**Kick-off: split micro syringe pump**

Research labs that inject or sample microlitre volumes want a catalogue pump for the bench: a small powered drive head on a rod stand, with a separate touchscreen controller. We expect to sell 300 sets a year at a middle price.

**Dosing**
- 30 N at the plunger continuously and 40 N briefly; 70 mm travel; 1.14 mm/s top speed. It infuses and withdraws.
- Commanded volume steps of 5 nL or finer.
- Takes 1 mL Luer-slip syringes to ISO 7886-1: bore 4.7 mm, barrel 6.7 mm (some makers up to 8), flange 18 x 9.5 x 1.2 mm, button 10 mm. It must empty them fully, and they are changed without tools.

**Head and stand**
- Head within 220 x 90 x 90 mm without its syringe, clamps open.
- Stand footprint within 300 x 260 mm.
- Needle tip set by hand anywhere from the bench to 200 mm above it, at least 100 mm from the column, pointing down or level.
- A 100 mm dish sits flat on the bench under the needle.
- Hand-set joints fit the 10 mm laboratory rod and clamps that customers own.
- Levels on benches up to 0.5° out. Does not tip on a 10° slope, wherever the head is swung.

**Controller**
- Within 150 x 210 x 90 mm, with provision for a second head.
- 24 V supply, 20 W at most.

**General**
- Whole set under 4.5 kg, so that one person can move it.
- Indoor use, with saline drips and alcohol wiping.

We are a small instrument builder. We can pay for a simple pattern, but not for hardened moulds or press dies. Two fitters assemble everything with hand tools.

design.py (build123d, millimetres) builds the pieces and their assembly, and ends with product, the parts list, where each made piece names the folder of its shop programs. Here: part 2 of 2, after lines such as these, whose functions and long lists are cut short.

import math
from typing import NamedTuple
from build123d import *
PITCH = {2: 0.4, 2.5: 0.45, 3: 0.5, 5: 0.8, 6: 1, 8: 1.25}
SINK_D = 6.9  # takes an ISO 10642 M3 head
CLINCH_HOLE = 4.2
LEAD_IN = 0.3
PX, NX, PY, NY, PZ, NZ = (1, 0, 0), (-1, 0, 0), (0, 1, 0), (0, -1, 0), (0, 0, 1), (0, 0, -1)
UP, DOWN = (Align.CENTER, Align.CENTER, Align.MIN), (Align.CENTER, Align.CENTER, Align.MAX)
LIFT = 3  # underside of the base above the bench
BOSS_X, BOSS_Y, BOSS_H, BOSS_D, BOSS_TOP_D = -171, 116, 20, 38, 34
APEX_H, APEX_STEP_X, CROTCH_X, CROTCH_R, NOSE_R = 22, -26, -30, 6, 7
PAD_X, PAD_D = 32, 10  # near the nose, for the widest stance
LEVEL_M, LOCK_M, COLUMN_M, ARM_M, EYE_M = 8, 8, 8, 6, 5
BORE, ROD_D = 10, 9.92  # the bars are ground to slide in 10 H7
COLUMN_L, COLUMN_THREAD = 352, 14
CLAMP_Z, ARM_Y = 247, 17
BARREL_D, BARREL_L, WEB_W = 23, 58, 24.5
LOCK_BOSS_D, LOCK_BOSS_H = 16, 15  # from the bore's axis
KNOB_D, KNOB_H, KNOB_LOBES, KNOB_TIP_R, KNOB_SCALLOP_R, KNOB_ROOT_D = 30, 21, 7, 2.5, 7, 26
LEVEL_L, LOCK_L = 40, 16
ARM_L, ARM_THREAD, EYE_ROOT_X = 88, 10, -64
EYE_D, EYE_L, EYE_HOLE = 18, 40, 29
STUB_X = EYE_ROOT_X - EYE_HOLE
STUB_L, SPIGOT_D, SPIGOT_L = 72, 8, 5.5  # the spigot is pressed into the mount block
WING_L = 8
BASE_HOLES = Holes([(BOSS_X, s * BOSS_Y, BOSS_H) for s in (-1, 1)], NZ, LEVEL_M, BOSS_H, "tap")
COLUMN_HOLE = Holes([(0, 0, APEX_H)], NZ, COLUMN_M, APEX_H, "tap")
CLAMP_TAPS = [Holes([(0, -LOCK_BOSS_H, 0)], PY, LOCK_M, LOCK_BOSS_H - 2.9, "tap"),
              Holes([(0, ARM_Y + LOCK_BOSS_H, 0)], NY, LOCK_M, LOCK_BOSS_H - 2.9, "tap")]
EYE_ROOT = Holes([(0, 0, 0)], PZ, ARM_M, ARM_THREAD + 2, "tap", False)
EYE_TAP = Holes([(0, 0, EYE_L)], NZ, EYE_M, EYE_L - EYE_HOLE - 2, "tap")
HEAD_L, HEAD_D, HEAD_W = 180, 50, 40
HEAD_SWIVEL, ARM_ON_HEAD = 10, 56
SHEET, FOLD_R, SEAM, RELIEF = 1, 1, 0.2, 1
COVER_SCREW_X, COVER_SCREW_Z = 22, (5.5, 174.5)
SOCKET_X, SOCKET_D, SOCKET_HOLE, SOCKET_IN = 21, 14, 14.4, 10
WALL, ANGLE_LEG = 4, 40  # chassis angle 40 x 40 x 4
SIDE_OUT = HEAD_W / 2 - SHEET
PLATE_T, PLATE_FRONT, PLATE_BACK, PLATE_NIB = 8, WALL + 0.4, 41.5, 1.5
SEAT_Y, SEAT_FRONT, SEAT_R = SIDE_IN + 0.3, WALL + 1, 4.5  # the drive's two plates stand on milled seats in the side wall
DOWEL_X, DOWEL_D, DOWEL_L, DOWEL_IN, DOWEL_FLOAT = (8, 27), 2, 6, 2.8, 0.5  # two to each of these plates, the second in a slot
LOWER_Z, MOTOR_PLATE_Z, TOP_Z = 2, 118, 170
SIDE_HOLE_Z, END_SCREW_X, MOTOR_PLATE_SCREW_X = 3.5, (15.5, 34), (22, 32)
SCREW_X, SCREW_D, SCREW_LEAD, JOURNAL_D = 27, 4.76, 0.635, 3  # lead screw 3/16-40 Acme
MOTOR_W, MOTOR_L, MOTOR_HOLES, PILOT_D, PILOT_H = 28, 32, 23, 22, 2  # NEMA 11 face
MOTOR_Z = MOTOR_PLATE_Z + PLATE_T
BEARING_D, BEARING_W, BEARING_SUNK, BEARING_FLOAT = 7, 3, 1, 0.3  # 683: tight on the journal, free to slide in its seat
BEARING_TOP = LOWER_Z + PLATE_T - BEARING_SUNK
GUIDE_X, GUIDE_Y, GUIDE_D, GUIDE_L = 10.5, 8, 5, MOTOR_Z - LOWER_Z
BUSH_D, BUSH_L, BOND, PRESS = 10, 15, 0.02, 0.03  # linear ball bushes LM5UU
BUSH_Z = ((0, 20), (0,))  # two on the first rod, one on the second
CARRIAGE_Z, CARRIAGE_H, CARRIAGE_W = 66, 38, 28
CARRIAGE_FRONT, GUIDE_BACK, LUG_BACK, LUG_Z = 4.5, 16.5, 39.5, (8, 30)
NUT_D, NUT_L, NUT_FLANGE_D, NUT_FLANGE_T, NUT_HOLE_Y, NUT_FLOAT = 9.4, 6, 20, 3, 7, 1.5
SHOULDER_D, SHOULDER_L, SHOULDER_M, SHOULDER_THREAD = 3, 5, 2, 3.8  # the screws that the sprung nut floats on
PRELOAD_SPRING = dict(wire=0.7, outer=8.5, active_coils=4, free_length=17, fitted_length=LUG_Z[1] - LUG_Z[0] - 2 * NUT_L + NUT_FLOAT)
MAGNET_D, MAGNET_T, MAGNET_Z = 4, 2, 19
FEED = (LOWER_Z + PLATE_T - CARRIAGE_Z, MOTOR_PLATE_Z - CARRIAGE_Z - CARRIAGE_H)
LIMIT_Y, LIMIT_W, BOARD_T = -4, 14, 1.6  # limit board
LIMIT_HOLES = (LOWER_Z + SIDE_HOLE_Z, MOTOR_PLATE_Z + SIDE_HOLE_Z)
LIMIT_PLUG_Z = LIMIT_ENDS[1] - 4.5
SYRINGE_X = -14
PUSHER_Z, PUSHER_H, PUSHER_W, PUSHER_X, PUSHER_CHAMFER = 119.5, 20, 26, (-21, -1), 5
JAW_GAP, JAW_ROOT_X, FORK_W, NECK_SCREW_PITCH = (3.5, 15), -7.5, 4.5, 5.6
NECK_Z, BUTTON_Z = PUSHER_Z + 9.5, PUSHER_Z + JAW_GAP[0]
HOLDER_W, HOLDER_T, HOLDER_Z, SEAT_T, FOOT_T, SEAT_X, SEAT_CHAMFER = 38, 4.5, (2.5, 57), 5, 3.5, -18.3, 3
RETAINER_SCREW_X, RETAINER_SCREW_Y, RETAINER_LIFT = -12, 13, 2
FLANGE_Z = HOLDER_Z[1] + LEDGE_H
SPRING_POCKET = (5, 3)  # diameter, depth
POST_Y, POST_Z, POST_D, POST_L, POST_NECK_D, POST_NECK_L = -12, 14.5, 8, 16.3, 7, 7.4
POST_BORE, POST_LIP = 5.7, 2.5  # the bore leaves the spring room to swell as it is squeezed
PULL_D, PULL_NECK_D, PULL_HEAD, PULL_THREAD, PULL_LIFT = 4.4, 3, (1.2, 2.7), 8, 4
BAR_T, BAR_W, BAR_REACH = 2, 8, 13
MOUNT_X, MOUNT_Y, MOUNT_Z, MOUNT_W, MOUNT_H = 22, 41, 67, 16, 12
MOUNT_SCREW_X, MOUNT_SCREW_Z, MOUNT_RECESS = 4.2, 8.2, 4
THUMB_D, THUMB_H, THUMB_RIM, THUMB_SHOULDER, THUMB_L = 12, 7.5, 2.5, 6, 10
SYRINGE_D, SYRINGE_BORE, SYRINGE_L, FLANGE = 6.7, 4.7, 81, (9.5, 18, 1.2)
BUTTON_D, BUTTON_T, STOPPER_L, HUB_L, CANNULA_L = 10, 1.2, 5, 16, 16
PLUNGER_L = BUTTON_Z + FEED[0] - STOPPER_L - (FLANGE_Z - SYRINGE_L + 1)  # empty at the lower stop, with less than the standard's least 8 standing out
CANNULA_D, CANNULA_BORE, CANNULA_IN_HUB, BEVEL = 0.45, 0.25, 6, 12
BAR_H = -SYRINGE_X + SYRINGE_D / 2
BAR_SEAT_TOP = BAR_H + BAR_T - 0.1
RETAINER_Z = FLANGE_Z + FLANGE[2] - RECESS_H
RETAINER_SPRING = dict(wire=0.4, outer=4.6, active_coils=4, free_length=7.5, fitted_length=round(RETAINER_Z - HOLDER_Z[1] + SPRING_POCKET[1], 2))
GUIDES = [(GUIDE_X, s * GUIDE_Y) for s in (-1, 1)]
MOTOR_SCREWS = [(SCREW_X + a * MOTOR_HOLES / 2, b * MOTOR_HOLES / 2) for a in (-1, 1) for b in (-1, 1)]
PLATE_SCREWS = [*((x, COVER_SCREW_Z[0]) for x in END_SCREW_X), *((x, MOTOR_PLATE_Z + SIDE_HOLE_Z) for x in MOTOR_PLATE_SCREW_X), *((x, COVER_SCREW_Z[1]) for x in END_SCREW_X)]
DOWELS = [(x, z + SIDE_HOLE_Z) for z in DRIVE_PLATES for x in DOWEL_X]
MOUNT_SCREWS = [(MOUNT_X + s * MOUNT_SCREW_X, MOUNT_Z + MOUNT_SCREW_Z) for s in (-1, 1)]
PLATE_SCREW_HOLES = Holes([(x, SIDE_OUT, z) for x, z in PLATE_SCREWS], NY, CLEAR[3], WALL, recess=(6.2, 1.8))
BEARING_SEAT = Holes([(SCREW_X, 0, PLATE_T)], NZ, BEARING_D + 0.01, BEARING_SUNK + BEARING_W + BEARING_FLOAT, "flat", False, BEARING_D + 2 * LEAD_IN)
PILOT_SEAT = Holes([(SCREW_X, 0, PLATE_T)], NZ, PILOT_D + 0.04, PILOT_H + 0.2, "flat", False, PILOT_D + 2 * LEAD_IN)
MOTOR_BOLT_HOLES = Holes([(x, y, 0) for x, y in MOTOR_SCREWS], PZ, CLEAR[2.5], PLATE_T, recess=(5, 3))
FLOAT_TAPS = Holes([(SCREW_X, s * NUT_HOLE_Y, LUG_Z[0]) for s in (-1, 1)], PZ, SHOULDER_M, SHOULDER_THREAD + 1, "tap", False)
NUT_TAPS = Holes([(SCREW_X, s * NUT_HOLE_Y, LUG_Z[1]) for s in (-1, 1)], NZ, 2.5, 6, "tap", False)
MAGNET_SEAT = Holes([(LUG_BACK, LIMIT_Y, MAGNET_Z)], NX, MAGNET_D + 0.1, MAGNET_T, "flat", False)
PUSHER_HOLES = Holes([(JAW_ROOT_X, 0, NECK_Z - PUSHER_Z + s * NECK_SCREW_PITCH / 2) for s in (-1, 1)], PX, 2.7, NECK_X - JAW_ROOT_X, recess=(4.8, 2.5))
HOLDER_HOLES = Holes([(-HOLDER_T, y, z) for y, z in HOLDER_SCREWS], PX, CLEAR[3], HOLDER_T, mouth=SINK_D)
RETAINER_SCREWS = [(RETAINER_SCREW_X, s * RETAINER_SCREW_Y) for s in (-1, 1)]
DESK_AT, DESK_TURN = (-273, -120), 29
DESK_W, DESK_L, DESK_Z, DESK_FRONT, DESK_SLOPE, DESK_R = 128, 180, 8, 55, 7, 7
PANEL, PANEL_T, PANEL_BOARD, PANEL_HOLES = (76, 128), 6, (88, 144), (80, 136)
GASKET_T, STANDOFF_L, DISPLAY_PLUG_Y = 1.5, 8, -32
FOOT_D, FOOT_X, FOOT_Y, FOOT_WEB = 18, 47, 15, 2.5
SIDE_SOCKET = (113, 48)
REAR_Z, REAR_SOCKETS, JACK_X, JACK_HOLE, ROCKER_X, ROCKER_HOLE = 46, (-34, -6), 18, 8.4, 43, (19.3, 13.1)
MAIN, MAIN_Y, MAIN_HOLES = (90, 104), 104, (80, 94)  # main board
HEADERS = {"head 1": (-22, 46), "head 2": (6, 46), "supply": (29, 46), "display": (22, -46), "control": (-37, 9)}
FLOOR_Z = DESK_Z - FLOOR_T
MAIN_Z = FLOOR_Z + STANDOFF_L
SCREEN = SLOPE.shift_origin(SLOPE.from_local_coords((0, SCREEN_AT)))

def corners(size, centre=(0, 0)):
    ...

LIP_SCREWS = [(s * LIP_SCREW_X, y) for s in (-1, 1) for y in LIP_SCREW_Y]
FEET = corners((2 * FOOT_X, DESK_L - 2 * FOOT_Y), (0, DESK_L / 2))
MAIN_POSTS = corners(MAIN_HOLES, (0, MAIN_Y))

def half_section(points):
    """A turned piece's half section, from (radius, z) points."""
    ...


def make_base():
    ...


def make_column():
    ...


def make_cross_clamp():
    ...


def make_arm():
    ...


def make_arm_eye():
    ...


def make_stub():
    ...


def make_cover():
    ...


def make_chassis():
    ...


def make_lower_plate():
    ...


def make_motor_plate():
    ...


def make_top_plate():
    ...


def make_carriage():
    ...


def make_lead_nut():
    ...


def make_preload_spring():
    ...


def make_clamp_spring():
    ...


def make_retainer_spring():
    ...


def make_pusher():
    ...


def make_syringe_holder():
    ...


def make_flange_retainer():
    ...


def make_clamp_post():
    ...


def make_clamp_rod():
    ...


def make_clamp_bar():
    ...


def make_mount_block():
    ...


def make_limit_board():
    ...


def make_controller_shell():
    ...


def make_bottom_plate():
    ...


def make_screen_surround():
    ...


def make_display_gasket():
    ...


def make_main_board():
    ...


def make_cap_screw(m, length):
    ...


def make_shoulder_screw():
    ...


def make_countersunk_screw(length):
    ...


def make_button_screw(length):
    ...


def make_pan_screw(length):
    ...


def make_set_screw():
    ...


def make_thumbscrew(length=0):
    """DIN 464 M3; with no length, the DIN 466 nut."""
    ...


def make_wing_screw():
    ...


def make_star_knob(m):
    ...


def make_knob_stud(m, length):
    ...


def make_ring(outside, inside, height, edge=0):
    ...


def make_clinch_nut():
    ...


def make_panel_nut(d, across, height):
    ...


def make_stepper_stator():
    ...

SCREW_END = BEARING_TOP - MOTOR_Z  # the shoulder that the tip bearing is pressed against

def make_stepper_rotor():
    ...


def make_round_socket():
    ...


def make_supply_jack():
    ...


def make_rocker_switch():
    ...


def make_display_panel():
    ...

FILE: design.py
def make_display_board():
    with BuildPart() as board:
        Box(*PANEL_BOARD, BOARD_T, align=DOWN)
        with Locations(*corners(PANEL_HOLES)):
            Hole(1.8)
        with Locations((HEADERS["display"][0], DISPLAY_PLUG_Y, -BOARD_T)):  # keyed socket
            Box(12.5, 6, 7, align=DOWN)
    return board.part


def make_foot():
    with BuildPart() as foot:
        revolve(half_section([(1.7, 0), (FOOT_D / 2, 0), (FOOT_D / 2 - 0.5, 1 - FLOOR_Z), (FOOT_D / 2 - 1.5, -FLOOR_Z), (3.8, -FLOOR_Z), (3.8, -FOOT_WEB), (1.7, -FOOT_WEB)]), Axis.Z)
    return foot.part


def make_apex_pad():
    with BuildPart() as pad:
        Cone(4.2, PAD_D / 2, LIFT, align=DOWN)
    return pad.part


def make_syringe_barrel():
    r, bore_r = SYRINGE_D / 2, SYRINGE_BORE / 2
    with BuildPart() as barrel:
        with BuildSketch():
            RectangleRounded(FLANGE[0], FLANGE[1], 3)
            Circle(bore_r, mode=Mode.SUBTRACT)
        extrude(amount=FLANGE[2])
        revolve(half_section([(bore_r, 0), (r, 0), (r, -SYRINGE_L + 0.5), (2.24, -SYRINGE_L), (2, -SYRINGE_L - 8), (1, -SYRINGE_L - 8), (1, 1 - SYRINGE_L), (bore_r, 1 - SYRINGE_L)]), Axis.Z)
    return barrel.part


def make_syringe_plunger():
    with BuildPart() as plunger:
        Cylinder(BUTTON_D / 2, BUTTON_T, align=UP)
        for turn in (45, 135):
            Box(4.2, 1, PLUNGER_L, (0, 0, turn), DOWN)
    return plunger.part


def make_syringe_stopper():
    r = SYRINGE_BORE / 2
    with BuildPart() as stopper:
        revolve(half_section([(0, 0), (r, 0), (r, -1.2), (r - 0.4, -1.8), (r - 0.4, 1.8 - STOPPER_L), (r, 1.2 - STOPPER_L), (r, -STOPPER_L), (0.9, -STOPPER_L), (0.8, -STOPPER_L - 8), (0, -STOPPER_L - 8)]), Axis.Z)
    return stopper.part


def make_needle_hub():
    with BuildPart() as hub:
        revolve(half_section([(2.225, 0), (3.4, 0), (3.4, -1), (2.8, -1), (2.5, -10), (1.5, -10.5), (0.9, -HUB_L), (0.225, -HUB_L), (0.225, -9), (1.955, -9)]), Axis.Z)
        with Locations((0, 0, -10)), PolarLocations(1.3, 4):
            Box(1.4, 0.6, 4.5, align=DOWN)
    return hub.part


def make_needle_cannula():
    with BuildPart() as cannula:
        Cylinder(CANNULA_D / 2, CANNULA_L + CANNULA_IN_HUB, align=UP)
        Hole(CANNULA_BORE / 2)
        split(bisect_by=Plane((CANNULA_D / 2, 0, 0), z_dir=(math.cos(math.radians(BEVEL)), 0, math.sin(math.radians(BEVEL)))))
    return cannula.part


# ================================================================ places
HEAD = Pos(STUB_X, ARM_Y, CLAMP_Z - ARM_ON_HEAD) * Rot(0, 0, HEAD_SWIVEL) * Pos(-MOUNT_X, -MOUNT_Y, 0)
DESK = Pos(*DESK_AT) * Rot(0, 0, DESK_TURN)
GLASS = DESK * SCREEN.location


def at(point, way=PZ, turn=0):
    """A place at a point, with z along a way."""
    across = PX if way[2] else PZ
    return Plane(point, across, way).location * Rot(0, 0, turn)


def world(frame, *point):
    return [round(v, 3) for v in (frame * Pos(*point)).position]


def toward(frame, way):
    return [round(v, 6) for v in (frame * Pos(*way)).position - frame.position]


if __name__ == "__main__":
    level_knob, level_stud = make_star_knob(LEVEL_M), make_knob_stud(LEVEL_M, LEVEL_L)
    lock_knob, lock_stud = make_star_knob(LOCK_M), make_knob_stud(LOCK_M, LOCK_L)
    nut, socket, socket_nut = make_lead_nut(), make_round_socket(), make_panel_nut(SOCKET_D, 17, 2.5)
    cap_screw, mount_screw, set_screw = make_cap_screw(2.5, 8), make_cap_screw(3, 30), make_set_screw()
    plate_screw, holder_screw, dowel = make_button_screw(8), make_countersunk_screw(8), make_ring(DOWEL_D, 0, DOWEL_L, 0.2)
    cover_screw, case_screw, thumbscrew = make_pan_screw(8), make_pan_screw(6), make_thumbscrew(THUMB_L)
    guide_rod, bush = make_ring(GUIDE_D, 0, GUIDE_L, 0.5), make_ring(BUSH_D, GUIDE_D + 0.01, BUSH_L, LEAD_IN)
    shoulder_screw, retainer_spring = make_shoulder_screw(), make_retainer_spring()
    grease = make_ring(PRELOAD_SPRING["outer"] - 2 * PRELOAD_SPRING["wire"], SCREW_D + 0.1, PRELOAD_SPRING["fitted_length"])
    standoff, clinch_nut, foot = make_ring(CLINCH_HOLE, 3, STANDOFF_L), make_clinch_nut(), make_foot()

    levellers = [Pos(BOSS_X, s * BOSS_Y, LEVEL_L) * Rot(0, 0, 20) for s in (-1, 1)]
    locks = [at((0, -ROD_D / 2 - LOCK_L, CLAMP_Z), NY, 0), at((0, ARM_Y + ROD_D / 2 + LOCK_L, CLAMP_Z), PY, 0)]
    carriage = HEAD * Pos(0, 0, CARRIAGE_Z)
    screw_axis = carriage * Pos(SCREW_X, 0)
    post = HEAD * at((0, POST_Y, POST_Z), NX, 90)
    syringe = HEAD * Pos(SYRINGE_X, 0, FLANGE_Z)
    plunger = HEAD * Pos(SYRINGE_X, 0, BUTTON_Z)
    flange_screws = [HEAD * at((x, y, HOLDER_Z[1] - SEAT_T), NZ) for x, y in RETAINER_SCREWS]
    spring_seats = [HEAD * Pos(x, y, HOLDER_Z[1] - SPRING_POCKET[1]) for x, y in RETAINER_SCREWS]
    sockets = [HEAD * at((SOCKET_X, 0, HEAD_L)), *[DESK * at((x, DESK_L, REAR_Z), PY) for x in REAR_SOCKETS]]
    control_socket = DESK * at((-DESK_W / 2, *SIDE_SOCKET), NX)
    jack = DESK * at((JACK_X, DESK_L, REAR_Z), PY)
    sunk = SINK_D / 2 - 3.36  # the heads lie just under the face

    assembly = Compound(children=[
        Pos(0, 0, LIFT) * make_base(),  # Base-1
        Pos(PAD_X, 0, LIFT) * make_apex_pad(),  # Apex pad-1
        Pos(0, 0, LIFT + APEX_H) * make_column(),  # Column-1
        *[place * level_stud for place in levellers],  # Levelling stud
        *[place * lock_stud for place in locks],  # Clamp stud
        *[place * level_knob for place in levellers],  # Levelling knob
        *[place * lock_knob for place in locks],  # Star knob
        Pos(0, 0, CLAMP_Z) * make_cross_clamp(),  # Cross clamp-1
        at((EYE_ROOT_X, ARM_Y, CLAMP_Z), PX) * make_arm(),  # Arm-1
        at((EYE_ROOT_X, ARM_Y, CLAMP_Z), NX) * make_arm_eye(),  # Arm eye-1
        at((STUB_X - ROD_D / 2 - WING_L, ARM_Y, CLAMP_Z), NX, 10) * make_wing_screw(),  # Wing screw-1
        HEAD * Pos(MOUNT_X, MOUNT_Y, MOUNT_Z) * make_stub(),  # Stub-1
        HEAD * Pos(MOUNT_X, MOUNT_Y, MOUNT_Z) * make_mount_block(),  # Mount block-1
        *[HEAD * at((x, MOUNT_Y + MOUNT_W / 2 - MOUNT_RECESS, z), PY) * mount_screw for x, z in MOUNT_SCREWS],  # Mount screw
        HEAD * make_cover(),  # Cover-1
        *[HEAD * at((COVER_SCREW_X, s * HEAD_W / 2, z), (0, s, 0)) * cover_screw for s in (-1, 1) for z in COVER_SCREW_Z],  # Cover screw
        HEAD * make_chassis(),  # Chassis-1
        HEAD * Pos(0, 0, LOWER_Z) * make_lower_plate(),  # Lower plate-1
        HEAD * Pos(0, 0, MOTOR_PLATE_Z) * make_motor_plate(),  # Motor plate-1
        HEAD * Pos(0, 0, TOP_Z) * make_top_plate(),  # Top plate-1
        *[HEAD * at((x, SIDE_OUT - PLATE_SCREW_HOLES.recess[1], z), PY) * plate_screw for x, z in PLATE_SCREWS],  # Plate screw
        *[HEAD * at((x, SEAT_Y - DOWEL_IN, z), PY) * dowel for x, z in DOWELS],  # Dowel
        HEAD * Pos(SCREW_X, 0, MOTOR_Z) * make_stepper_stator(),  # Stepper stator-1
        HEAD * Pos(SCREW_X, 0, MOTOR_Z) * make_stepper_rotor(),  # Stepper rotor with lead screw-1
        *[HEAD * at((x, y, MOTOR_PLATE_Z + MOTOR_BOLT_HOLES.recess[1]), NZ) * cap_screw for x, y in MOTOR_SCREWS],  # Motor screw
        HEAD * Pos(SCREW_X, 0, BEARING_TOP - BEARING_W) * make_ring(BEARING_D, 4.65, BEARING_W),  # Tip bearing outer ring-1
        HEAD * Pos(SCREW_X, 0, BEARING_TOP - BEARING_W) * make_ring(4.3, JOURNAL_D, BEARING_W),  # Tip bearing inner ring-1
        *[HEAD * Pos(x, y, LOWER_Z) * guide_rod for x, y in GUIDES],  # Guide rod
        *[HEAD * at((GUIDE_X - GUIDE_D / 2 - 3, y, LOWER_Z + SIDE_HOLE_Z), NX) * set_screw for _, y in GUIDES],  # Rod set screw
        carriage * make_carriage(),  # Carriage-1
        *[carriage * Pos(x, y, z) * bush for (x, y), levels in zip(GUIDES, BUSH_Z) for z in levels],  # Guide bush
        screw_axis * at((0, 0, LUG_Z[1]), NZ) * nut,  # Lead nut-1
        screw_axis * at((0, 0, LUG_Z[0] - NUT_FLOAT)) * nut,  # Lead nut-2
        screw_axis * Pos(0, 0, LUG_Z[0] - NUT_FLOAT + NUT_L) * make_preload_spring(),  # Preload spring-1
        screw_axis * Pos(0, 0, LUG_Z[0] - NUT_FLOAT + NUT_L) * grease,  # Screw grease-1
        *[carriage * at(p, NZ) * shoulder_screw for p in FLOAT_TAPS.at],  # Shoulder screw
        *[carriage * Pos(x, y, z + NUT_FLANGE_T) * cap_screw for x, y, z in NUT_TAPS.at],  # Nut screw
        carriage * at(MAGNET_SEAT.at[0], NX) * make_ring(MAGNET_D, 0, MAGNET_T, 0.15),  # Limit magnet-1
        HEAD * at((PLATE_BACK, LIMIT_Y, 0), PX) * make_limit_board(),  # Limit board-1
        *[HEAD * at((PLATE_BACK + BOARD_T, LIMIT_Y, z), PX) * cap_screw for z in LIMIT_HOLES],  # Limit board screw
        HEAD * Pos(0, 0, PUSHER_Z) * make_pusher(),  # Pusher-1
        *[HEAD * at((x + PUSHER_HOLES.recess[1], y, PUSHER_Z + z), NX) * cap_screw for x, y, z in PUSHER_HOLES.at],  # Pusher screw
        plunger * Pos(0, 0, BUTTON_T + 20) * make_thumbscrew(20),  # Plunger thumbscrew-1
        HEAD * make_syringe_holder(),  # Syringe holder-1
        *[HEAD * at((x + sunk, y, z), NX) * holder_screw for x, y, z in HOLDER_HOLES.at],  # Holder screw
        HEAD * Pos(0, 0, RETAINER_Z) * make_flange_retainer(),  # Flange retainer-1
        *[place * retainer_spring for place in spring_seats],  # Retainer spring
        *[place * thumbscrew for place in flange_screws],  # Thumbscrew
        HEAD * Pos(MOUNT_X, MOUNT_Y, MOUNT_Z + MOUNT_H) * thumbscrew,  # Thumbscrew-3
        post * make_clamp_post(),  # Clamp post-1
        post * make_clamp_rod(),  # Clamp rod-1
        post * Pos(0, 0, PULL_HEAD[1]) * make_clamp_spring(),  # Clamp spring-1
        post * Pos(0, 0, BAR_H) * make_clamp_bar(),  # Clamp bar-1
        post * Pos(0, 0, BAR_H + BAR_T) * make_thumbscrew(),  # Clamp knob-1
        syringe * make_syringe_barrel(),  # Syringe barrel-1
        plunger * make_syringe_plunger(),  # Syringe plunger-1
        plunger * Pos(0, 0, -PLUNGER_L) * make_syringe_stopper(),  # Syringe stopper-1
        syringe * Pos(0, 0, -SYRINGE_L - 0.5) * make_needle_hub(),  # Needle hub-1
        syringe * Pos(0, 0, -SYRINGE_L - HUB_L - CANNULA_L) * make_needle_cannula(),  # Needle cannula-1
        *[place * socket for place in sockets],  # Head connector
        control_socket * socket,  # Control connector-1
        *[place * at((0, 0, -SHEET), NZ) * socket_nut for place in (*sockets, control_socket)],  # Connector nut
        DESK * make_controller_shell(),  # Controller shell-1
        GLASS * make_screen_surround(),  # Screen surround-1
        GLASS * Pos(0, 0, -SHEET - GASKET_T) * make_display_gasket(),  # Display gasket-1
        GLASS * Pos(0, 0, -STANDOFF_L) * make_display_panel(),  # Display panel-1
        GLASS * Pos(0, 0, -STANDOFF_L) * make_display_board(),  # Display board-1
        *[GLASS * at((x, y, 0), NZ) * standoff for x, y in corners(PANEL_HOLES)],  # Display standoff
        *[GLASS * at((x, y, -STANDOFF_L - BOARD_T), NZ) * case_screw for x, y in corners(PANEL_HOLES)],  # Display screw
        jack * make_supply_jack(),  # Supply jack-1
        jack * at((0, 0, -SHEET), NZ) * make_panel_nut(8, 13, 4),  # Jack nut-1
        DESK * at((ROCKER_X, DESK_L, REAR_Z), PY, 90) * make_rocker_switch(),  # Power switch-1
        *[DESK * Pos(x, y, DESK_Z + SHEET) * clinch_nut for x, y in LIP_SCREWS],  # Shell nut
        DESK * Pos(0, 0, FLOOR_Z) * make_bottom_plate(),  # Bottom plate-1
        *[DESK * at((x, y, FLOOR_Z), NZ) * case_screw for x, y in LIP_SCREWS],  # Bottom screw
        *[DESK * Pos(x, y, DESK_Z) * clinch_nut for x, y in FEET],  # Foot nut
        *[DESK * Pos(x, y, FLOOR_Z) * foot for x, y in FEET],  # Foot
        *[DESK * at((x, y, FLOOR_Z - FOOT_WEB), NZ) * case_screw for x, y in FEET],  # Foot screw
        *[DESK * Pos(x, y, FLOOR_Z) * standoff for x, y in MAIN_POSTS],  # Board standoff
        DESK * Pos(0, MAIN_Y, MAIN_Z) * make_main_board(),  # Main board-1
        *[DESK * Pos(x, y, MAIN_Z + BOARD_T) * case_screw for x, y in MAIN_POSTS],  # Board screw
    ])

    def made(folder, material, finish, **more):
        return {"folder": folder, "material": material, "finish": finish, **more}

    def thread(male, d, start, end, pitch=None):
        return {"male": male, "d": d, "pitch": pitch or PITCH[d], "from": list(start), "to": list(end)}

    def on_z(male, d, start, end, pitch=None):
        return [thread(male, d, (0, 0, start), (0, 0, end), pitch)]

    def tapped(*patterns):
        return [thread(False, h.d, p, Vector(p) + Vector(h.way) * h.depth) for h in patterns for p in h.at]

    def copies(name, *numbers):
        return [f"{name}-{k}" for k in numbers]

    def put(names, frame, way, travel, **more):
        return {"put": [names] if isinstance(names, str) else names, "from": toward(frame, way), "travel": travel, **more}

    def lead(body, frame, d, finish, *points):
        return {"d": d, "finish": finish, "through": [[body, world(frame, *p), toward(frame, way)] for p, way in points]}

    def header(name, aside=0):
        return HEADERS[name][0] + aside, MAIN_Y + HEADERS[name][1], MAIN_Z + BOARD_T + 1

    def loop(x, back_x, y, z, back_z):
        """A half turn toward the front: slack to lay the bottom plate aside with its plugs in."""
        return ((x, y, z), NY), (((x + back_x) / 2, y - abs(back_x - x) / 2, (z + back_z) / 2), PX if back_x > x else NX), ((back_x, y, back_z), PY)

    level_turn, lock_turn = -360 * (LEVEL_L - LIFT - BOSS_H) / PITCH[LEVEL_M], 360 * (LOCK_BOSS_H - 4) / PITCH[LOCK_M]
    cups, low_turn, high_turn = HEAD_L - SOCKET_IN, MOTOR_Z + MOTOR_L + 1.5, TOP_Z - 3

    ALU, STAINLESS, GREY, BLACK, STEEL = "aluminium 6061-T6", "stainless steel 303", "#b4bcb4 paint", "#1d2226 paint", "stainless steel"
    ANODISED = "#1d2226 anodised"
    POLISHED = "chrome"  # polished stainless steel, with no plating
    ROOM, FOUR, GENERAL = Location(), (1, 2, 3, 4), "ISO 2768-mK"
    STEPPER = "NEMA 11 hybrid stepper motor 28 x 32, 1.8 deg, 0.67 A, 0.06 N m, with 3/16-40 Acme lead screw, on preloaded bearings for 90 N of thrust"
    LEVELLER, LOCK = (f"star knob {KNOB_D} with stud M{m} x {length}" for m, length in ((LEVEL_M, LEVEL_L), (LOCK_M, LOCK_L)))
    SYRINGE, NEEDLE, DISPLAY = "disposable syringe 1 mL, Luer slip", "hypodermic needle 26G x 16", "serial touch display module 5.5 inch, 5 V 2 W"
    ROTOR = "Stepper rotor with lead screw-1"
    socket_thread = on_z(True, SOCKET_D, 0, -6, 1)
    bushes, bearing = copies("Guide bush", 1, 2, 3), ["Tip bearing outer ring-1", "Tip bearing inner ring-1"]
    dowel_hole, slot_flank = [DOWEL_X[0], SEAT_Y - DOWEL_IN / 2, SIDE_HOLE_Z], [DOWEL_X[1], SEAT_Y - DOWEL_IN / 2, SIDE_HOLE_Z - DOWEL_D / 2]
    flange_locks = ("near flange lock", "far flange lock")
    syringe_parts = ["Syringe barrel-1", "Syringe plunger-1", "Syringe stopper-1"]

    product = {
        "name": "Split micro syringe pump on a rod stand",
        "yearly": 300,
        "pieces": {
            "Base": made("base", "cast iron", BLACK, threads=tapped(BASE_HOLES, COLUMN_HOLE)),
            "Column": made("column", STAINLESS, POLISHED, threads=on_z(True, COLUMN_M, 0, -COLUMN_THREAD)),
            "Cross clamp": made("cross_clamp", "aluminium A356", BLACK, threads=tapped(*CLAMP_TAPS)),
            "Arm": made("arm", STAINLESS, POLISHED, threads=on_z(True, ARM_M, 0, -ARM_THREAD)),
            "Arm eye": made("arm_eye", STAINLESS, POLISHED, threads=tapped(EYE_ROOT, EYE_TAP)),
            "Stub": made("stub", STAINLESS, POLISHED),
            "Mount block": made("mount_block", ALU, ANODISED),
            "Cover": made("cover", "aluminium 5052-H32", GREY),
            "Chassis": made("chassis", "aluminium 6063-T6", GREY),
            "Lower plate": made("lower_plate", ALU, "aluminium"),
            "Motor plate": made("motor_plate", ALU, "aluminium"),
            "Top plate": made("top_plate", ALU, "aluminium"),
            "Carriage": made("carriage", ALU, ANODISED),
            "Lead nut": made("lead_nut", "brass C360", "brass", threads=on_z(False, SCREW_D, NUT_L, -NUT_FLANGE_T, SCREW_LEAD)),
            "Preload spring": made("preload_spring", "spring steel", "steel"),
            "Limit board": made("limit_board", "FR4", "green plastic"),
            "Pusher": made("pusher", ALU, ANODISED),
            "Syringe holder": made("syringe_holder", ALU, ANODISED),
            "Flange retainer": made("flange_retainer", ALU, ANODISED),
            "Retainer spring": made("retainer_spring", "stainless steel 302", STEEL),
            "Clamp post": made("clamp_post", STAINLESS, STEEL),
            "Clamp rod": made("clamp_rod", "brass C360", "nickel", threads=on_z(True, 3, BAR_SEAT_TOP, BAR_H + PULL_THREAD)),
            "Clamp spring": made("clamp_spring", "stainless steel 302", STEEL),
            "Clamp bar": made("clamp_bar", ALU, ANODISED),
            "Controller shell": made("controller_shell", "steel DC01", "#d9dcd6 paint"),
            "Bottom plate": made("bottom_plate", "steel DC01", "#d9dcd6 paint"),
            "Screen surround": made("screen_surround", "PET", "#4d5254 plastic"),
            "Display gasket": made("display_gasket", "foam", "black rubber"),
            "Main board": made("main_board", "FR4", "green plastic"),
            "Levelling knob": {"bought": LEVELLER, "finish": "#1d2226 plastic", "material": "bakelite", "grams": 11},
            "Levelling stud": {"bought": LEVELLER, "finish": STEEL, "material": "stainless steel", "grams": 18, "threads": on_z(True, LEVEL_M, 0, -LEVEL_L)},
            "Star knob": {"bought": LOCK, "finish": "#1d2226 plastic", "material": "bakelite", "grams": 11},
            "Clamp stud": {"bought": LOCK, "finish": STEEL, "material": "stainless steel", "grams": 10, "threads": on_z(True, LOCK_M, 0, -LOCK_L)},
            "Stepper stator": {"bought": STEPPER, "finish": "blackened steel", "material": "steel", "grams": 88,
                               "threads": [thread(False, 2.5, (x, y, 0), (x, y, 4.5)) for x, y in corners((MOTOR_HOLES, MOTOR_HOLES))]},
            "Stepper rotor with lead screw": {"bought": STEPPER, "finish": STEEL, "material": "stainless steel", "grams": 40, "threads": on_z(True, SCREW_D, -PILOT_H, SCREW_END, SCREW_LEAD)},
            "Tip bearing outer ring": {"bought": "BEARING 683"},
            "Tip bearing inner ring": {"bought": "BEARING 683"},
            "Guide rod": {"bought": f"hardened and ground linear shaft 5 g6 x {GUIDE_L}", "finish": "chrome", "material": "bearing steel 100Cr6", "grams": 19},
            "Guide bush": {"bought": "linear ball bearing LM5UU, 5 x 10 x 15, sealed and greased", "finish": "steel", "material": "bearing steel 100Cr6", "grams": 4},
            "Screw grease": {"bought": "synthetic grease with PTFE, NLGI 2", "finish": "white plastic", "material": "grease", "grams": 0.2},
            "Dowel": {"bought": f"ISO2338 {DOWEL_D}x{DOWEL_L}"},
            "Limit magnet": {"bought": "MAGNET 4x2"},
            "Shoulder screw": {"bought": "socket shoulder screw 3 x 5, M2", "finish": STEEL, "material": "stainless steel", "grams": 0.7, "threads": on_z(True, SHOULDER_M, 0, -SHOULDER_THREAD)},
            "Rod set screw": {"bought": "ISO4026 M3x3"},
            **{name: {"bought": "ISO4762 M2.5x8"} for name in ("Motor screw", "Nut screw", "Limit board screw")},
            "Pusher screw": {"bought": "ISO4762 M2.5x8", "finish": STEEL},
            **{name: {"bought": "ISO7045 M3x6"} for name in ("Display screw", "Bottom screw", "Foot screw", "Board screw")},
            "Cover screw": {"bought": "ISO7045 M3x8", "finish": STEEL},
            "Mount screw": {"bought": "ISO4762 M3x30", "finish": STEEL},
            "Plate screw": {"bought": "ISO7380 M3x8"},
            "Holder screw": {"bought": "ISO10642 M3x8", "finish": STEEL},
            "Thumbscrew": {"bought": f"knurled thumb screw DIN 464 M3 x {THUMB_L}", "finish": STEEL, "material": "stainless steel", "grams": 4, "threads": on_z(True, 3, 0, -THUMB_L)},
            "Plunger thumbscrew": {"bought": "knurled thumb screw DIN 464 M3 x 20", "finish": STEEL, "material": "stainless steel", "grams": 4.5, "threads": on_z(True, 3, 0, -20)},
            "Clamp knob": {"bought": "knurled thumb nut DIN 466 M3", "finish": STEEL, "material": "stainless steel", "grams": 3, "threads": on_z(False, 3, 0, THUMB_H)},
            "Wing screw": {"bought": "wing screw DIN 316 M5 x 8", "finish": "chrome", "material": "stainless steel", "grams": 6, "threads": on_z(True, EYE_M, 0, -WING_L)},
            "Head connector": {"bought": "round panel connector M14 with flat, 8 poles, 3 A", "finish": "chrome", "material": "zinc", "grams": 8, "threads": socket_thread},
            "Control connector": {"bought": "round panel connector M14 with flat, 8 poles, 3 A, key B", "finish": "chrome", "material": "zinc", "grams": 8, "threads": socket_thread},
            "Connector nut": {"bought": "panel nut M14 x 1", "finish": "chrome", "material": "brass", "grams": 2, "threads": on_z(False, SOCKET_D, 0, 2.5, 1)},
            "Supply jack": {"bought": "JACK 5.5x2.1"},
            "Jack nut": {"bought": "ISO4035 M8x1"},
            "Power switch": {"bought": "SWITCH rocker"},
            "Display panel": {"bought": DISPLAY, "finish": "#7f9cc8 plastic", "material": "glass", "grams": 95},
            "Display board": {"bought": DISPLAY, "finish": "green plastic", "material": "FR4", "grams": 45},
            **{name: {"bought": "STANDOFF M3x8"} for name in ("Display standoff", "Board standoff")},
            **{name: {"bought": "CLINCH M3"} for name in ("Shell nut", "Foot nut")},
            "Foot": {"bought": "screw-on rubber foot 18 x 6.5 with steel washer", "finish": "black rubber", "material": "rubber", "grams": 2},
            "Apex pad": {"bought": "FOOT 10x3"},
            "Syringe barrel": {"bought": SYRINGE, "finish": "clear", "material": "PP", "grams": 1.6},
            "Syringe plunger": {"bought": SYRINGE, "finish": "#1c4fa8 plastic", "material": "PP", "grams": 0.7},
            "Syringe stopper": {"bought": SYRINGE, "finish": "black rubber", "material": "rubber", "grams": 0.1},
            "Needle hub": {"bought": NEEDLE, "finish": "#b9a382 plastic", "material": "PP", "grams": 0.2},
            "Needle cannula": {"bought": NEEDLE, "finish": STEEL, "material": "stainless steel", "grams": 0.02},
        },
        "bodies": {
            "base": ["Base-1", "Column-1", "Apex pad-1"],
            "near leveller": ["Levelling stud-1", "Levelling knob-1"],
            "far leveller": ["Levelling stud-2", "Levelling knob-2"],
            "clamp": ["Cross clamp-1"],
            "column knob": ["Clamp stud-1", "Star knob-1"],
            "arm knob": ["Clamp stud-2", "Star knob-2"],
            "arm": ["Arm-1", "Arm eye-1"],
            "wing screw": ["Wing screw-1"],
            "head": ["Chassis-1", "Cover-1", "Stub-1", "Mount block-1", "Lower plate-1", "Motor plate-1", "Top plate-1", "Stepper stator-1", "Tip bearing outer ring-1", "Limit board-1",
                     "Syringe holder-1", "Thumbscrew-3", "Clamp post-1", "Clamp spring-1", "Syringe barrel-1", "Needle hub-1", "Needle cannula-1", "Head connector-1", "Connector nut-1",
                     *copies("Mount screw", 1, 2), *copies("Cover screw", *FOUR), *copies("Plate screw", *FOUR, 5, 6), *copies("Motor screw", *FOUR), *copies("Guide rod", 1, 2),
                     *copies("Rod set screw", 1, 2), *copies("Limit board screw", 1, 2), *copies("Holder screw", 1, 2, 3), *copies("Dowel", *FOUR), *copies("Retainer spring", 1, 2)],
            "retainer": ["Flange retainer-1"],
            "near flange screw": ["Thumbscrew-1"],
            "far flange screw": ["Thumbscrew-2"],
            "carriage": ["Carriage-1", "Preload spring-1", "Screw grease-1", "Limit magnet-1", "Pusher-1", "Syringe plunger-1", "Syringe stopper-1",
                         *bushes, *copies("Lead nut", 1, 2), *copies("Shoulder screw", 1, 2), *copies("Nut screw", 1, 2), *copies("Pusher screw", 1, 2)],
            "plunger screw": ["Plunger thumbscrew-1"],
            "rotor": [ROTOR, "Tip bearing inner ring-1"],
            "barrel clamp": ["Clamp rod-1", "Clamp bar-1", "Clamp knob-1"],
        },
        "joins": [
            ["Apex pad-1", "Base-1", "glue"],
            *[[*pair, "glue"] for pair in (("Column-1", "Base-1"), ("Arm eye-1", "Arm-1"), ("Clamp knob-1", "Clamp rod-1"))],  # thread lock: use twists these both ways
            ["Stub-1", "Mount block-1", "press"],
            *[[c, "Carriage-1", "glue"] for c in bushes],  # retaining compound
            ["Limit magnet-1", "Carriage-1", "glue"],
            ["Tip bearing inner ring-1", ROTOR, "press"],
            *[[c, "Chassis-1", "press"] for c in copies("Dowel", *FOUR)],
            ["Clamp post-1", "Syringe holder-1", "press"],
            ["Needle hub-1", "Syringe barrel-1", "press"],
            *[[c, "Controller shell-1", "press"] for c in copies("Display standoff", *FOUR) + copies("Shell nut", *FOUR)],
            *[[c, "Bottom plate-1", "press"] for c in copies("Board standoff", *FOUR) + copies("Foot nut", *FOUR)],
            ["Screen surround-1", "Controller shell-1", "glue"],
            ["Display gasket-1", "Controller shell-1", "glue"],
            ["Power switch-1", "Controller shell-1", "snap"],
        ],
        "joints": [
            *[{"name": f"{side} level", "type": "screw", "on": "base", "moves": f"{side} leveller", "at": world(place, 0, 0, 0), "axis": list(PZ), "pitch": PITCH[LEVEL_M],
               "range": [level_turn, 360 * (LIFT + BOSS_H + 1) / PITCH[LEVEL_M]], "lifted": True, "comes_out": True} for side, place in zip(("near", "far"), levellers)],

            # With the head upright the needle meets the bench 138 down; the rest of the column is used with the head laid level.
            # At the height drawn and with the head upright, the stand stays up with the head swung anywhere and the arm 30 further out, and bears a tilt of 10 degrees with the head within 50 degrees of the legs' middle.
            # With the head laid level and both stub and arm drawn out, it can tip on a flat bench.
            {"name": "height", "type": "turn-slide", "on": "base", "moves": "clamp", "at": [0, 0, CLAMP_Z], "axis": list(PZ), "range": {"slide": [LIFT + APEX_H + BARREL_L / 2 - CLAMP_Z, LIFT + APEX_H + COLUMN_L + BARREL_L / 2 - CLAMP_Z], "turn": [-180, 180]},
             "comes_out": True, "after": {"column lock": 180, "arm lock": 180, "reach.turn": 90}, "holds_by": ["Clamp stud-1", "Column-1"]},
            {"name": "column lock", "type": "screw", "on": "clamp", "moves": "column knob", "at": world(locks[0], 0, 0, 0), "axis": list(NY), "pitch": PITCH[LOCK_M], "range": [0, lock_turn], "comes_out": True},
            {"name": "reach", "type": "turn-slide", "on": "clamp", "moves": "arm", "at": [0, ARM_Y, CLAMP_Z], "axis": list(NX), "range": {"slide": [EYE_ROOT_X + BARREL_L / 2, EYE_ROOT_X + ARM_L + BARREL_L / 2], "turn": [-180, 180]},
             "comes_out": True, "after": {"arm lock": 180}, "holds_by": ["Clamp stud-2", "Arm-1"]},
            {"name": "arm lock", "type": "screw", "on": "clamp", "moves": "arm knob", "at": world(locks[1], 0, 0, 0), "axis": list(PY), "pitch": PITCH[LOCK_M], "range": [0, lock_turn], "comes_out": True},
            {"name": "swivel", "type": "turn-slide", "on": "arm", "moves": "head", "at": [STUB_X, ARM_Y, CLAMP_Z], "axis": list(PZ), "range": {"slide": [ARM_ON_HEAD + EYE_D / 2 - MOUNT_Z, STUB_L - 2], "turn": [-35, 12]},
             "comes_out": True, "after": {"stub lock": 180}, "holds_by": ["Wing screw-1", "Stub-1"]},
            {"name": "stub lock", "type": "screw", "on": "arm", "moves": "wing screw", "at": [STUB_X, ARM_Y, CLAMP_Z], "axis": list(NX), "pitch": PITCH[EYE_M], "range": [0, 360 * 8], "comes_out": True},
            {"name": "feed", "type": "slide", "on": "head", "moves": "carriage", "at": world(carriage, GUIDE_X, 0, CARRIAGE_H / 2), "axis": list(PZ), "range": list(FEED)},
            {"name": "motor", "type": "hinge", "on": "head", "moves": "rotor", "at": world(HEAD, SCREW_X, 0, MOTOR_Z), "axis": list(PZ)},
            {"name": "barrel clamp", "type": "turn-slide", "on": "head", "moves": "barrel clamp", "at": world(post, 0, 0, POST_L), "axis": toward(post, PZ),
             "range": {"slide": [0, PULL_LIFT], "turn": [-180, 180]}, "after": {"barrel clamp.slide": PULL_LIFT}},
            # Four turns back on both thumbscrews let the springs lift the retainer off the flange.
            {"name": "retainer", "type": "slide", "on": "head", "moves": "retainer", "at": world(HEAD, RETAINER_SCREW_X, 0, HOLDER_Z[1]), "axis": list(PZ), "range": [0, RETAINER_LIFT],
             "after": {name: 360 * RETAINER_LIFT / PITCH[3] for name in flange_locks}, "holds_by": ["Thumbscrew-1", "Syringe holder-1"]},
            *[{"name": name, "type": "screw", "on": "retainer", "moves": name.replace("lock", "screw"), "at": world(place, 0, 0, 0), "axis": list(NZ), "pitch": PITCH[3],
               "range": [0, 360 * (THUMB_L - SEAT_T) / PITCH[3]], "comes_out": True} for name, place in zip(flange_locks, flange_screws)],
            {"name": "plunger lock", "type": "screw", "on": "carriage", "moves": "plunger screw", "at": world(plunger, 0, 0, 0), "axis": list(PZ), "pitch": PITCH[3],
             "range": [0, 360 * (PUSHER_H - JAW_GAP[0]) / PITCH[3]], "comes_out": True},
        ],
        "stops": [{"joint": "feed", "at": FEED[0], "between": ["Carriage-1", "Lower plate-1"]}, {"joint": "feed", "at": FEED[1], "between": ["Carriage-1", "Motor plate-1"]},
                  {"joint": "retainer", "at": 0, "between": ["Flange retainer-1", "Syringe barrel-1"]}, {"joint": "retainer", "at": RETAINER_LIFT, "between": ["Thumbscrew-1", "Syringe holder-1"]},
                  *[{"joint": f"{side} level", "at": level_turn, "between": [f"Levelling knob-{k}", "Base-1"]} for k, side in enumerate(("near", "far"), 1)]],
        "couples": [{"follows": "motor", "drive": "feed", "ratio": -360 / SCREW_LEAD, "between": [ROTOR, nut_copy]} for nut_copy in copies("Lead nut", 1, 2)],
        # The guides roll, and the screw runs in grease (friction 0.15) with 7 N between its nuts: 30 N takes 19 mN m and 40 N takes 23; run dry (0.25), 30 and 36.
        # The motor gives about 45 at its top speed of 108 rpm. The screw locks itself.
        "drives": [{"joint": "feed", "by": ["Stepper stator-1", ROTOR], "rated": 30, "peak": 40, "speed": 1.14, "brake": False}],
        "tools": [{"on": "Pusher-1", "at": world(plunger, 0, 0, 0), "payload_kg": 0.03}],
        "springs": [{"copy": "Clamp spring-1", "from": ["barrel clamp", world(post, 0, 0, PULL_HEAD[1])], "to": ["head", world(post, 0, 0, POST_L - POST_LIP)]},
                    *[{"copy": f"Retainer spring-{k}", "from": ["head", world(place, 0, 0, 0)], "to": ["retainer", world(place, 0, 0, RETAINER_SPRING["fitted_length"])]}
                      for k, place in enumerate(spring_seats, 1)]],
        "beside": ["Controller shell-1"],  # a unit of its own on the same bench
        # Rails: 24 V, 0.8 A from the plug-in adapter through jack, rocker switch, fuse and series diode; 5 V, 0.5 A from the converter on the main board.
        # Stepper: 0.67 A a phase from driver U3, by header "head 1", rear connector 1, the link cable, the head's connector and the motor lead; U4 serves a second head.
        # The microcontroller writes to both drivers over one serial wire: the run current, which holds the thrust to 20 to 100% to suit the syringe, and the stall threshold.
        # A stall, which the drivers sense from about 10 rpm up, stops its channel and sounds the buzzer; at slower feeds the current alone limits the thrust.
        # Limit switches: 5 V, 11 mA through a 50 mA resettable fuse for each head, and two signals to the microcontroller by the motor's way and the limit lead.
        # Display: 5 V, 0.4 A and serial data by header "display".
        # RS485 and the isolated start and reverse inputs: header "control" to the side connector. The rocker switch cuts the drives; there is no brake, encoder or fan.
        # The link cable joins rear connector 1 to the head's, pin for pin: 1 to 4 windings, 5 for 5 V, 6 and 7 limit switches, 8 ground.
        "cables": [
            # The head's leads are 120 long and lie in a loop on the motor: they are plugged in with the cover laid aside.
            lead("head", HEAD, 2, "red plastic", ((SOCKET_X, 3.4, cups), NZ), ((SOCKET_X + 6.5, 3.4, cups - 6.5), PX), ((36, -6, low_turn + 1), NY), ((27, -15.5, low_turn), NX), ((17, -15.5, low_turn), NX),
                 ((7, -4, low_turn), PY), ((21, 11, low_turn), PX), ((PLATE_BACK - 4, 5, low_turn + 3), PX), ((PLATE_BACK + 2.5, 5, MOTOR_Z + MOTOR_L - 2), NZ)),
            lead("head", HEAD, 2, "black rubber", ((SOCKET_X, -3.4, cups), NZ), ((SOCKET_X, -9.9, cups - 6.5), NY), ((14, -16.5, cups - 6.5), NX), ((7, -9, high_turn - 3), PY), ((7, 4, high_turn - 1), PY),
                 ((15, 12, high_turn), PX), ((25, 12, high_turn), PX), ((32, 4, high_turn), NY), ((PLATE_BACK - 3, LIMIT_Y, high_turn), PX),
                 ((PLATE_BACK + 3.5, LIMIT_Y, high_turn - 8), NZ), ((PLATE_BACK + 3.5, LIMIT_Y, LIMIT_PLUG_Z + 2), NZ)),
            *[lead("base", DESK, 3.5, "grey plastic", ((x, DESK_L - SOCKET_IN, REAR_Z), NY), *loop(x, x + 23, 105, REAR_Z, 42), ((HEADERS[name][0] + 2, 134, 38), PY), (header(name), NZ))
              for x, name in zip(REAR_SOCKETS, ("head 1", "head 2"))],
            lead("base", DESK, 3, "grey plastic", ((SOCKET_IN - DESK_W / 2, *SIDE_SOCKET), PX), ((-43, 101, 44), NY), *loop(-50, -28, 65, 36, 34), ((-34, 99, 33), PY), (header("control"), NZ)),
            lead("base", DESK, 1.5, "red plastic", ((JACK_X + 1.5, DESK_L - 13, REAR_Z), NY), (((JACK_X + ROCKER_X) / 2, DESK_L - 26, REAR_Z), PX), ((ROCKER_X - 3.5, DESK_L - 17, REAR_Z), PY)),
            lead("base", DESK, 1.5, "red plastic", ((ROCKER_X + 3.5, DESK_L - 17, REAR_Z), NY), *loop(ROCKER_X + 5, 34, 100, REAR_Z, 36), ((31, 138, 33), PY), (header("supply", 1.25), NZ)),
            lead("base", DESK, 1.5, "black rubber", ((JACK_X - 1.5, DESK_L - 13, REAR_Z), NY), ((20, 142, 52), NY), *loop(41, 27, 110, 50, 38), ((27.5, 138, 33), PY), (header("supply", -1.25), NZ)),
            {"d": 3, "finish": "grey plastic", "through": [["base", world(GLASS, HEADERS["display"][0], DISPLAY_PLUG_Y, -STANDOFF_L - BOARD_T - 7), toward(GLASS, NZ)],
                                                            *lead("base", DESK, 3, "", *loop(34, 12, 26, 32, 32), ((16, 45, 31), PY), (header("display"), NZ))["through"]]},
        ],
        # The screws of the drive and of the pusher go in with thread lock. The room between the lead nuts is packed with grease, and the screw is wiped with it.
        # The dowels go in before the plate screws; the second rod's set screw (through the front wall) and the nut screws are tightened last, after the carriage has run from end to end.
        # The clamp post is pressed in a jig that holds its keyway along the syringe. The slider is run up the lead screw by turning the screw, and clinch nuts
        # and standoffs are pressed in before folding and coating. The barrel clamp is complete before a syringe is loaded, with its bar lifted and swung aside
        "order": [
            {"put": ["Base-1"]},
            put("Apex pad-1", ROOM, NZ, 10),
            put("Column-1", ROOM, PZ, 20),
            *[put([f"Levelling stud-{k}", f"Levelling knob-{k}"], ROOM, PZ, 30) for k in (1, 2)],
            put("Cross clamp-1", ROOM, PZ, 170),
            put(["Clamp stud-1", "Star knob-1"], ROOM, NY, 15),
            {"group": "arm", "steps": [{"put": ["Arm-1"]}, put("Arm eye-1", ROOM, NX, 15)]},
            put("@arm", ROOM, NX, 60),
            put(["Clamp stud-2", "Star knob-2"], ROOM, PY, 15),
            {"group": "slider", "steps": [
                {"put": ["Carriage-1"]},
                put("Guide bush-2", HEAD, NZ, 40),
                put(copies("Guide bush", 1, 3), HEAD, NZ, 20),
                put("Limit magnet-1", HEAD, PX, 5),
                put("Lead nut-1", HEAD, PZ, 55),
                put(copies("Nut screw", 1, 2), HEAD, PZ, 50),
                put("Preload spring-1", HEAD, NZ, 25),
                put("Screw grease-1", HEAD, NZ, 25),
                put("Lead nut-2", HEAD, NZ, 15),
                put(copies("Shoulder screw", 1, 2), HEAD, NZ, 15)]},
            {"group": "drive", "steps": [
                {"put": ["Motor plate-1"]},
                put(["Stepper stator-1", ROTOR], HEAD, PZ, 125),
                put(copies("Motor screw", *FOUR), HEAD, NZ, 125),
                put("@slider", HEAD, NZ, 135),
                put(bearing, HEAD, NZ, 8),
                put("Lower plate-1", HEAD, NZ, 10),
                put(copies("Guide rod", 1, 2), HEAD, NZ, 130),
                put(copies("Rod set screw", 1, 2), HEAD, NX, 12)]},
            {"group": "holder", "steps": [
                {"put": ["Syringe holder-1"]},
                put("Clamp post-1", HEAD, NX, 20),
                put("Clamp spring-1", HEAD, PX, 16),
                put("Clamp rod-1", HEAD, PX, 28),
                put(copies("Retainer spring", 1, 2), HEAD, PZ, 10),
                put("Flange retainer-1", HEAD, PZ, 10),
                put(copies("Thumbscrew", 1, 2), HEAD, NZ, 13)]},
            {"group": "hood", "steps": [{"put": ["Cover-1"]}, put("Head connector-1", HEAD, PZ, 12), put("Connector nut-1", HEAD, NZ, 12)]},
            {"group": "head", "steps": [
                {"put": ["Chassis-1"]},
                put("@drive", HEAD, PX, 50),
                put(copies("Dowel", *FOUR), HEAD, PY, 10),
                put("Top plate-1", HEAD, PX, 45),
                put(copies("Plate screw", *FOUR, 5, 6), HEAD, PY, 12),
                put("Limit board-1", HEAD, PX, 10),
                put(copies("Limit board screw", 1, 2), HEAD, PX, 12),
                put("@hood", HEAD, PX, 55),
                put(copies("Cover screw", 1, 2), HEAD, NY, 10),
                put(copies("Cover screw", 3, 4), HEAD, PY, 10),
                put("Pusher-1", HEAD, NX, 10),
                put(copies("Pusher screw", 1, 2), HEAD, NX, 25),
                put("@holder", HEAD, NX, 10),
                put(copies("Holder screw", 1, 2, 3), HEAD, NX, 28),
                {"group": "mount", "steps": [{"put": ["Mount block-1"]}, put("Stub-1", HEAD, NZ, 10)]},
                put("@mount", HEAD, PY, 10),
                put(copies("Mount screw", 1, 2), HEAD, PY, 35),
                put("Thumbscrew-3", HEAD, PZ, 15)]},
            put("@head", ROOM, PZ, 75),
            put("Wing screw-1", ROOM, NX, 10),
            put(syringe_parts, HEAD, NX, 25),
            put(["Needle hub-1", "Needle cannula-1"], HEAD, NZ, 12),
            put("Clamp bar-1", HEAD, NX, 10),
            put("Clamp knob-1", HEAD, NX, 10),
            put("Plunger thumbscrew-1", HEAD, PZ, 20),
            {"group": "floor", "steps": [
                {"put": ["Bottom plate-1"]},
                put(copies("Board standoff", *FOUR), DESK, NZ, 10),
                put(copies("Foot nut", *FOUR), DESK, PZ, 10),
                put(copies("Foot", *FOUR), DESK, NZ, 10),
                put(copies("Foot screw", *FOUR), DESK, NZ, 12),
                put("Main board-1", DESK, PZ, 10),
                put(copies("Board screw", *FOUR), DESK, PZ, 10)]},
            {"group": "controller", "steps": [
                {"put": ["Controller shell-1"]},
                put(copies("Display standoff", *FOUR), GLASS, PZ, 10),
                *[{"put": copies("Shell nut", *pair), "path": [toward(DESK, move) for move in ((0, 0, 4), (inward, 0, 0), (0, 0, -20))]} for pair, inward in (((1, 2), 15), ((3, 4), -15))],
                put("Screen surround-1", GLASS, PZ, 10),
                put("Display gasket-1", GLASS, NZ, 75),
                put(["Display panel-1", "Display board-1"], GLASS, NZ, 75),
                put(copies("Display screw", *FOUR), GLASS, NZ, 10),
                put([*copies("Head connector", 2, 3), "Supply jack-1", "Power switch-1"], DESK, PY, 20),
                put([*copies("Connector nut", 2, 3), "Jack nut-1"], DESK, NY, 15),
                put("Control connector-1", DESK, NX, 12),
                put("Connector nut-4", DESK, PX, 12),
                put("@floor", DESK, NZ, 25),
                put(copies("Bottom screw", *FOUR), DESK, NZ, 10)]},
            put("@controller", ROOM, PZ, 20),
        ],
        "show": [
            {"move": {"column lock": 180, "arm lock": 180, "stub lock": 180}, "seconds": 0.4},
            {"move": {"height.turn": 18, "reach.slide": 18, "swivel.turn": 10}, "seconds": 0.8},
            {"move": {"height.slide": -90}, "seconds": 0.8},
            {"move": {"column lock": 0, "arm lock": 0, "stub lock": 0}, "seconds": 0.4},
            {"move": {"feed": FEED[1]}, "seconds": 1},
            {"move": {"feed": FEED[0]}, "seconds": 2.8, "steady": True},
        ],
        "tolerances": {
            "Chassis": {"general": GENERAL, "datums": [[ANGLE_LEG - 2, SEAT_Y, DOWELS[0][1]], *[[x, SIDE_OUT - 2, z] for x, z in DOWELS[::2]]],
                        "features": [*[{"at": [x, SIDE_OUT - 2, z], "d": DOWEL_D, "size": "H7", "position": 0.02} for x, z in DOWELS], {"at": [ANGLE_LEG - 2, SEAT_Y, DOWELS[-1][1]], "place": 0.02}]},
            **{name: {"general": GENERAL, "datums": [[PLATE_BACK - 2, SEAT_Y, PLATE_T - 1], dowel_hole, slot_flank],
                      "features": [{"at": dowel_hole, "d": DOWEL_D, "size": "H7", "position": 0.02}, {"at": slot_flank, "place": 0.02}, {"at": [*GUIDES[0], PLATE_T - 2], "d": GUIDE_D, "size": "H7", "position": 0.04},
                                   {"at": [SCREW_X, 0, PLATE_T - 1], "d": seat.d, "size": "H7", "position": 0.04, "ra": 0.8}]} for name, seat in (("Lower plate", BEARING_SEAT), ("Motor plate", PILOT_SEAT))},
            "Carriage": {"general": GENERAL, "features": [*[{"at": [x, y, BUSH_L / 2], "d": BUSH_D + BOND, "size": "H7", "position": 0.04} for x, y in GUIDES],
                                                          {"at": [SCREW_X, 0, sum(LUG_Z) / 2], "d": NUT_D, "position": 0.1}]},
            **{name: {"general": GENERAL, "features": [{"at": [(d + PRESS) / 2, 0, 3], "size": "js6", "ra": 0.8}]} for name, d in (("Stub", SPIGOT_D), ("Clamp post", POST_NECK_D))}},
        "spec": {"grams": 3700, "volts": 24, "watts": 20, "mates": [["Motor plate-1", "NEMA 11"]], "loads": [{"joint": "feed", "newtons": 30}],
                 "work": [{"drive": "feed", "by": "motor", "out": "feed", "travel": 70, "newtons": 30, "rated": 40}]},
    }
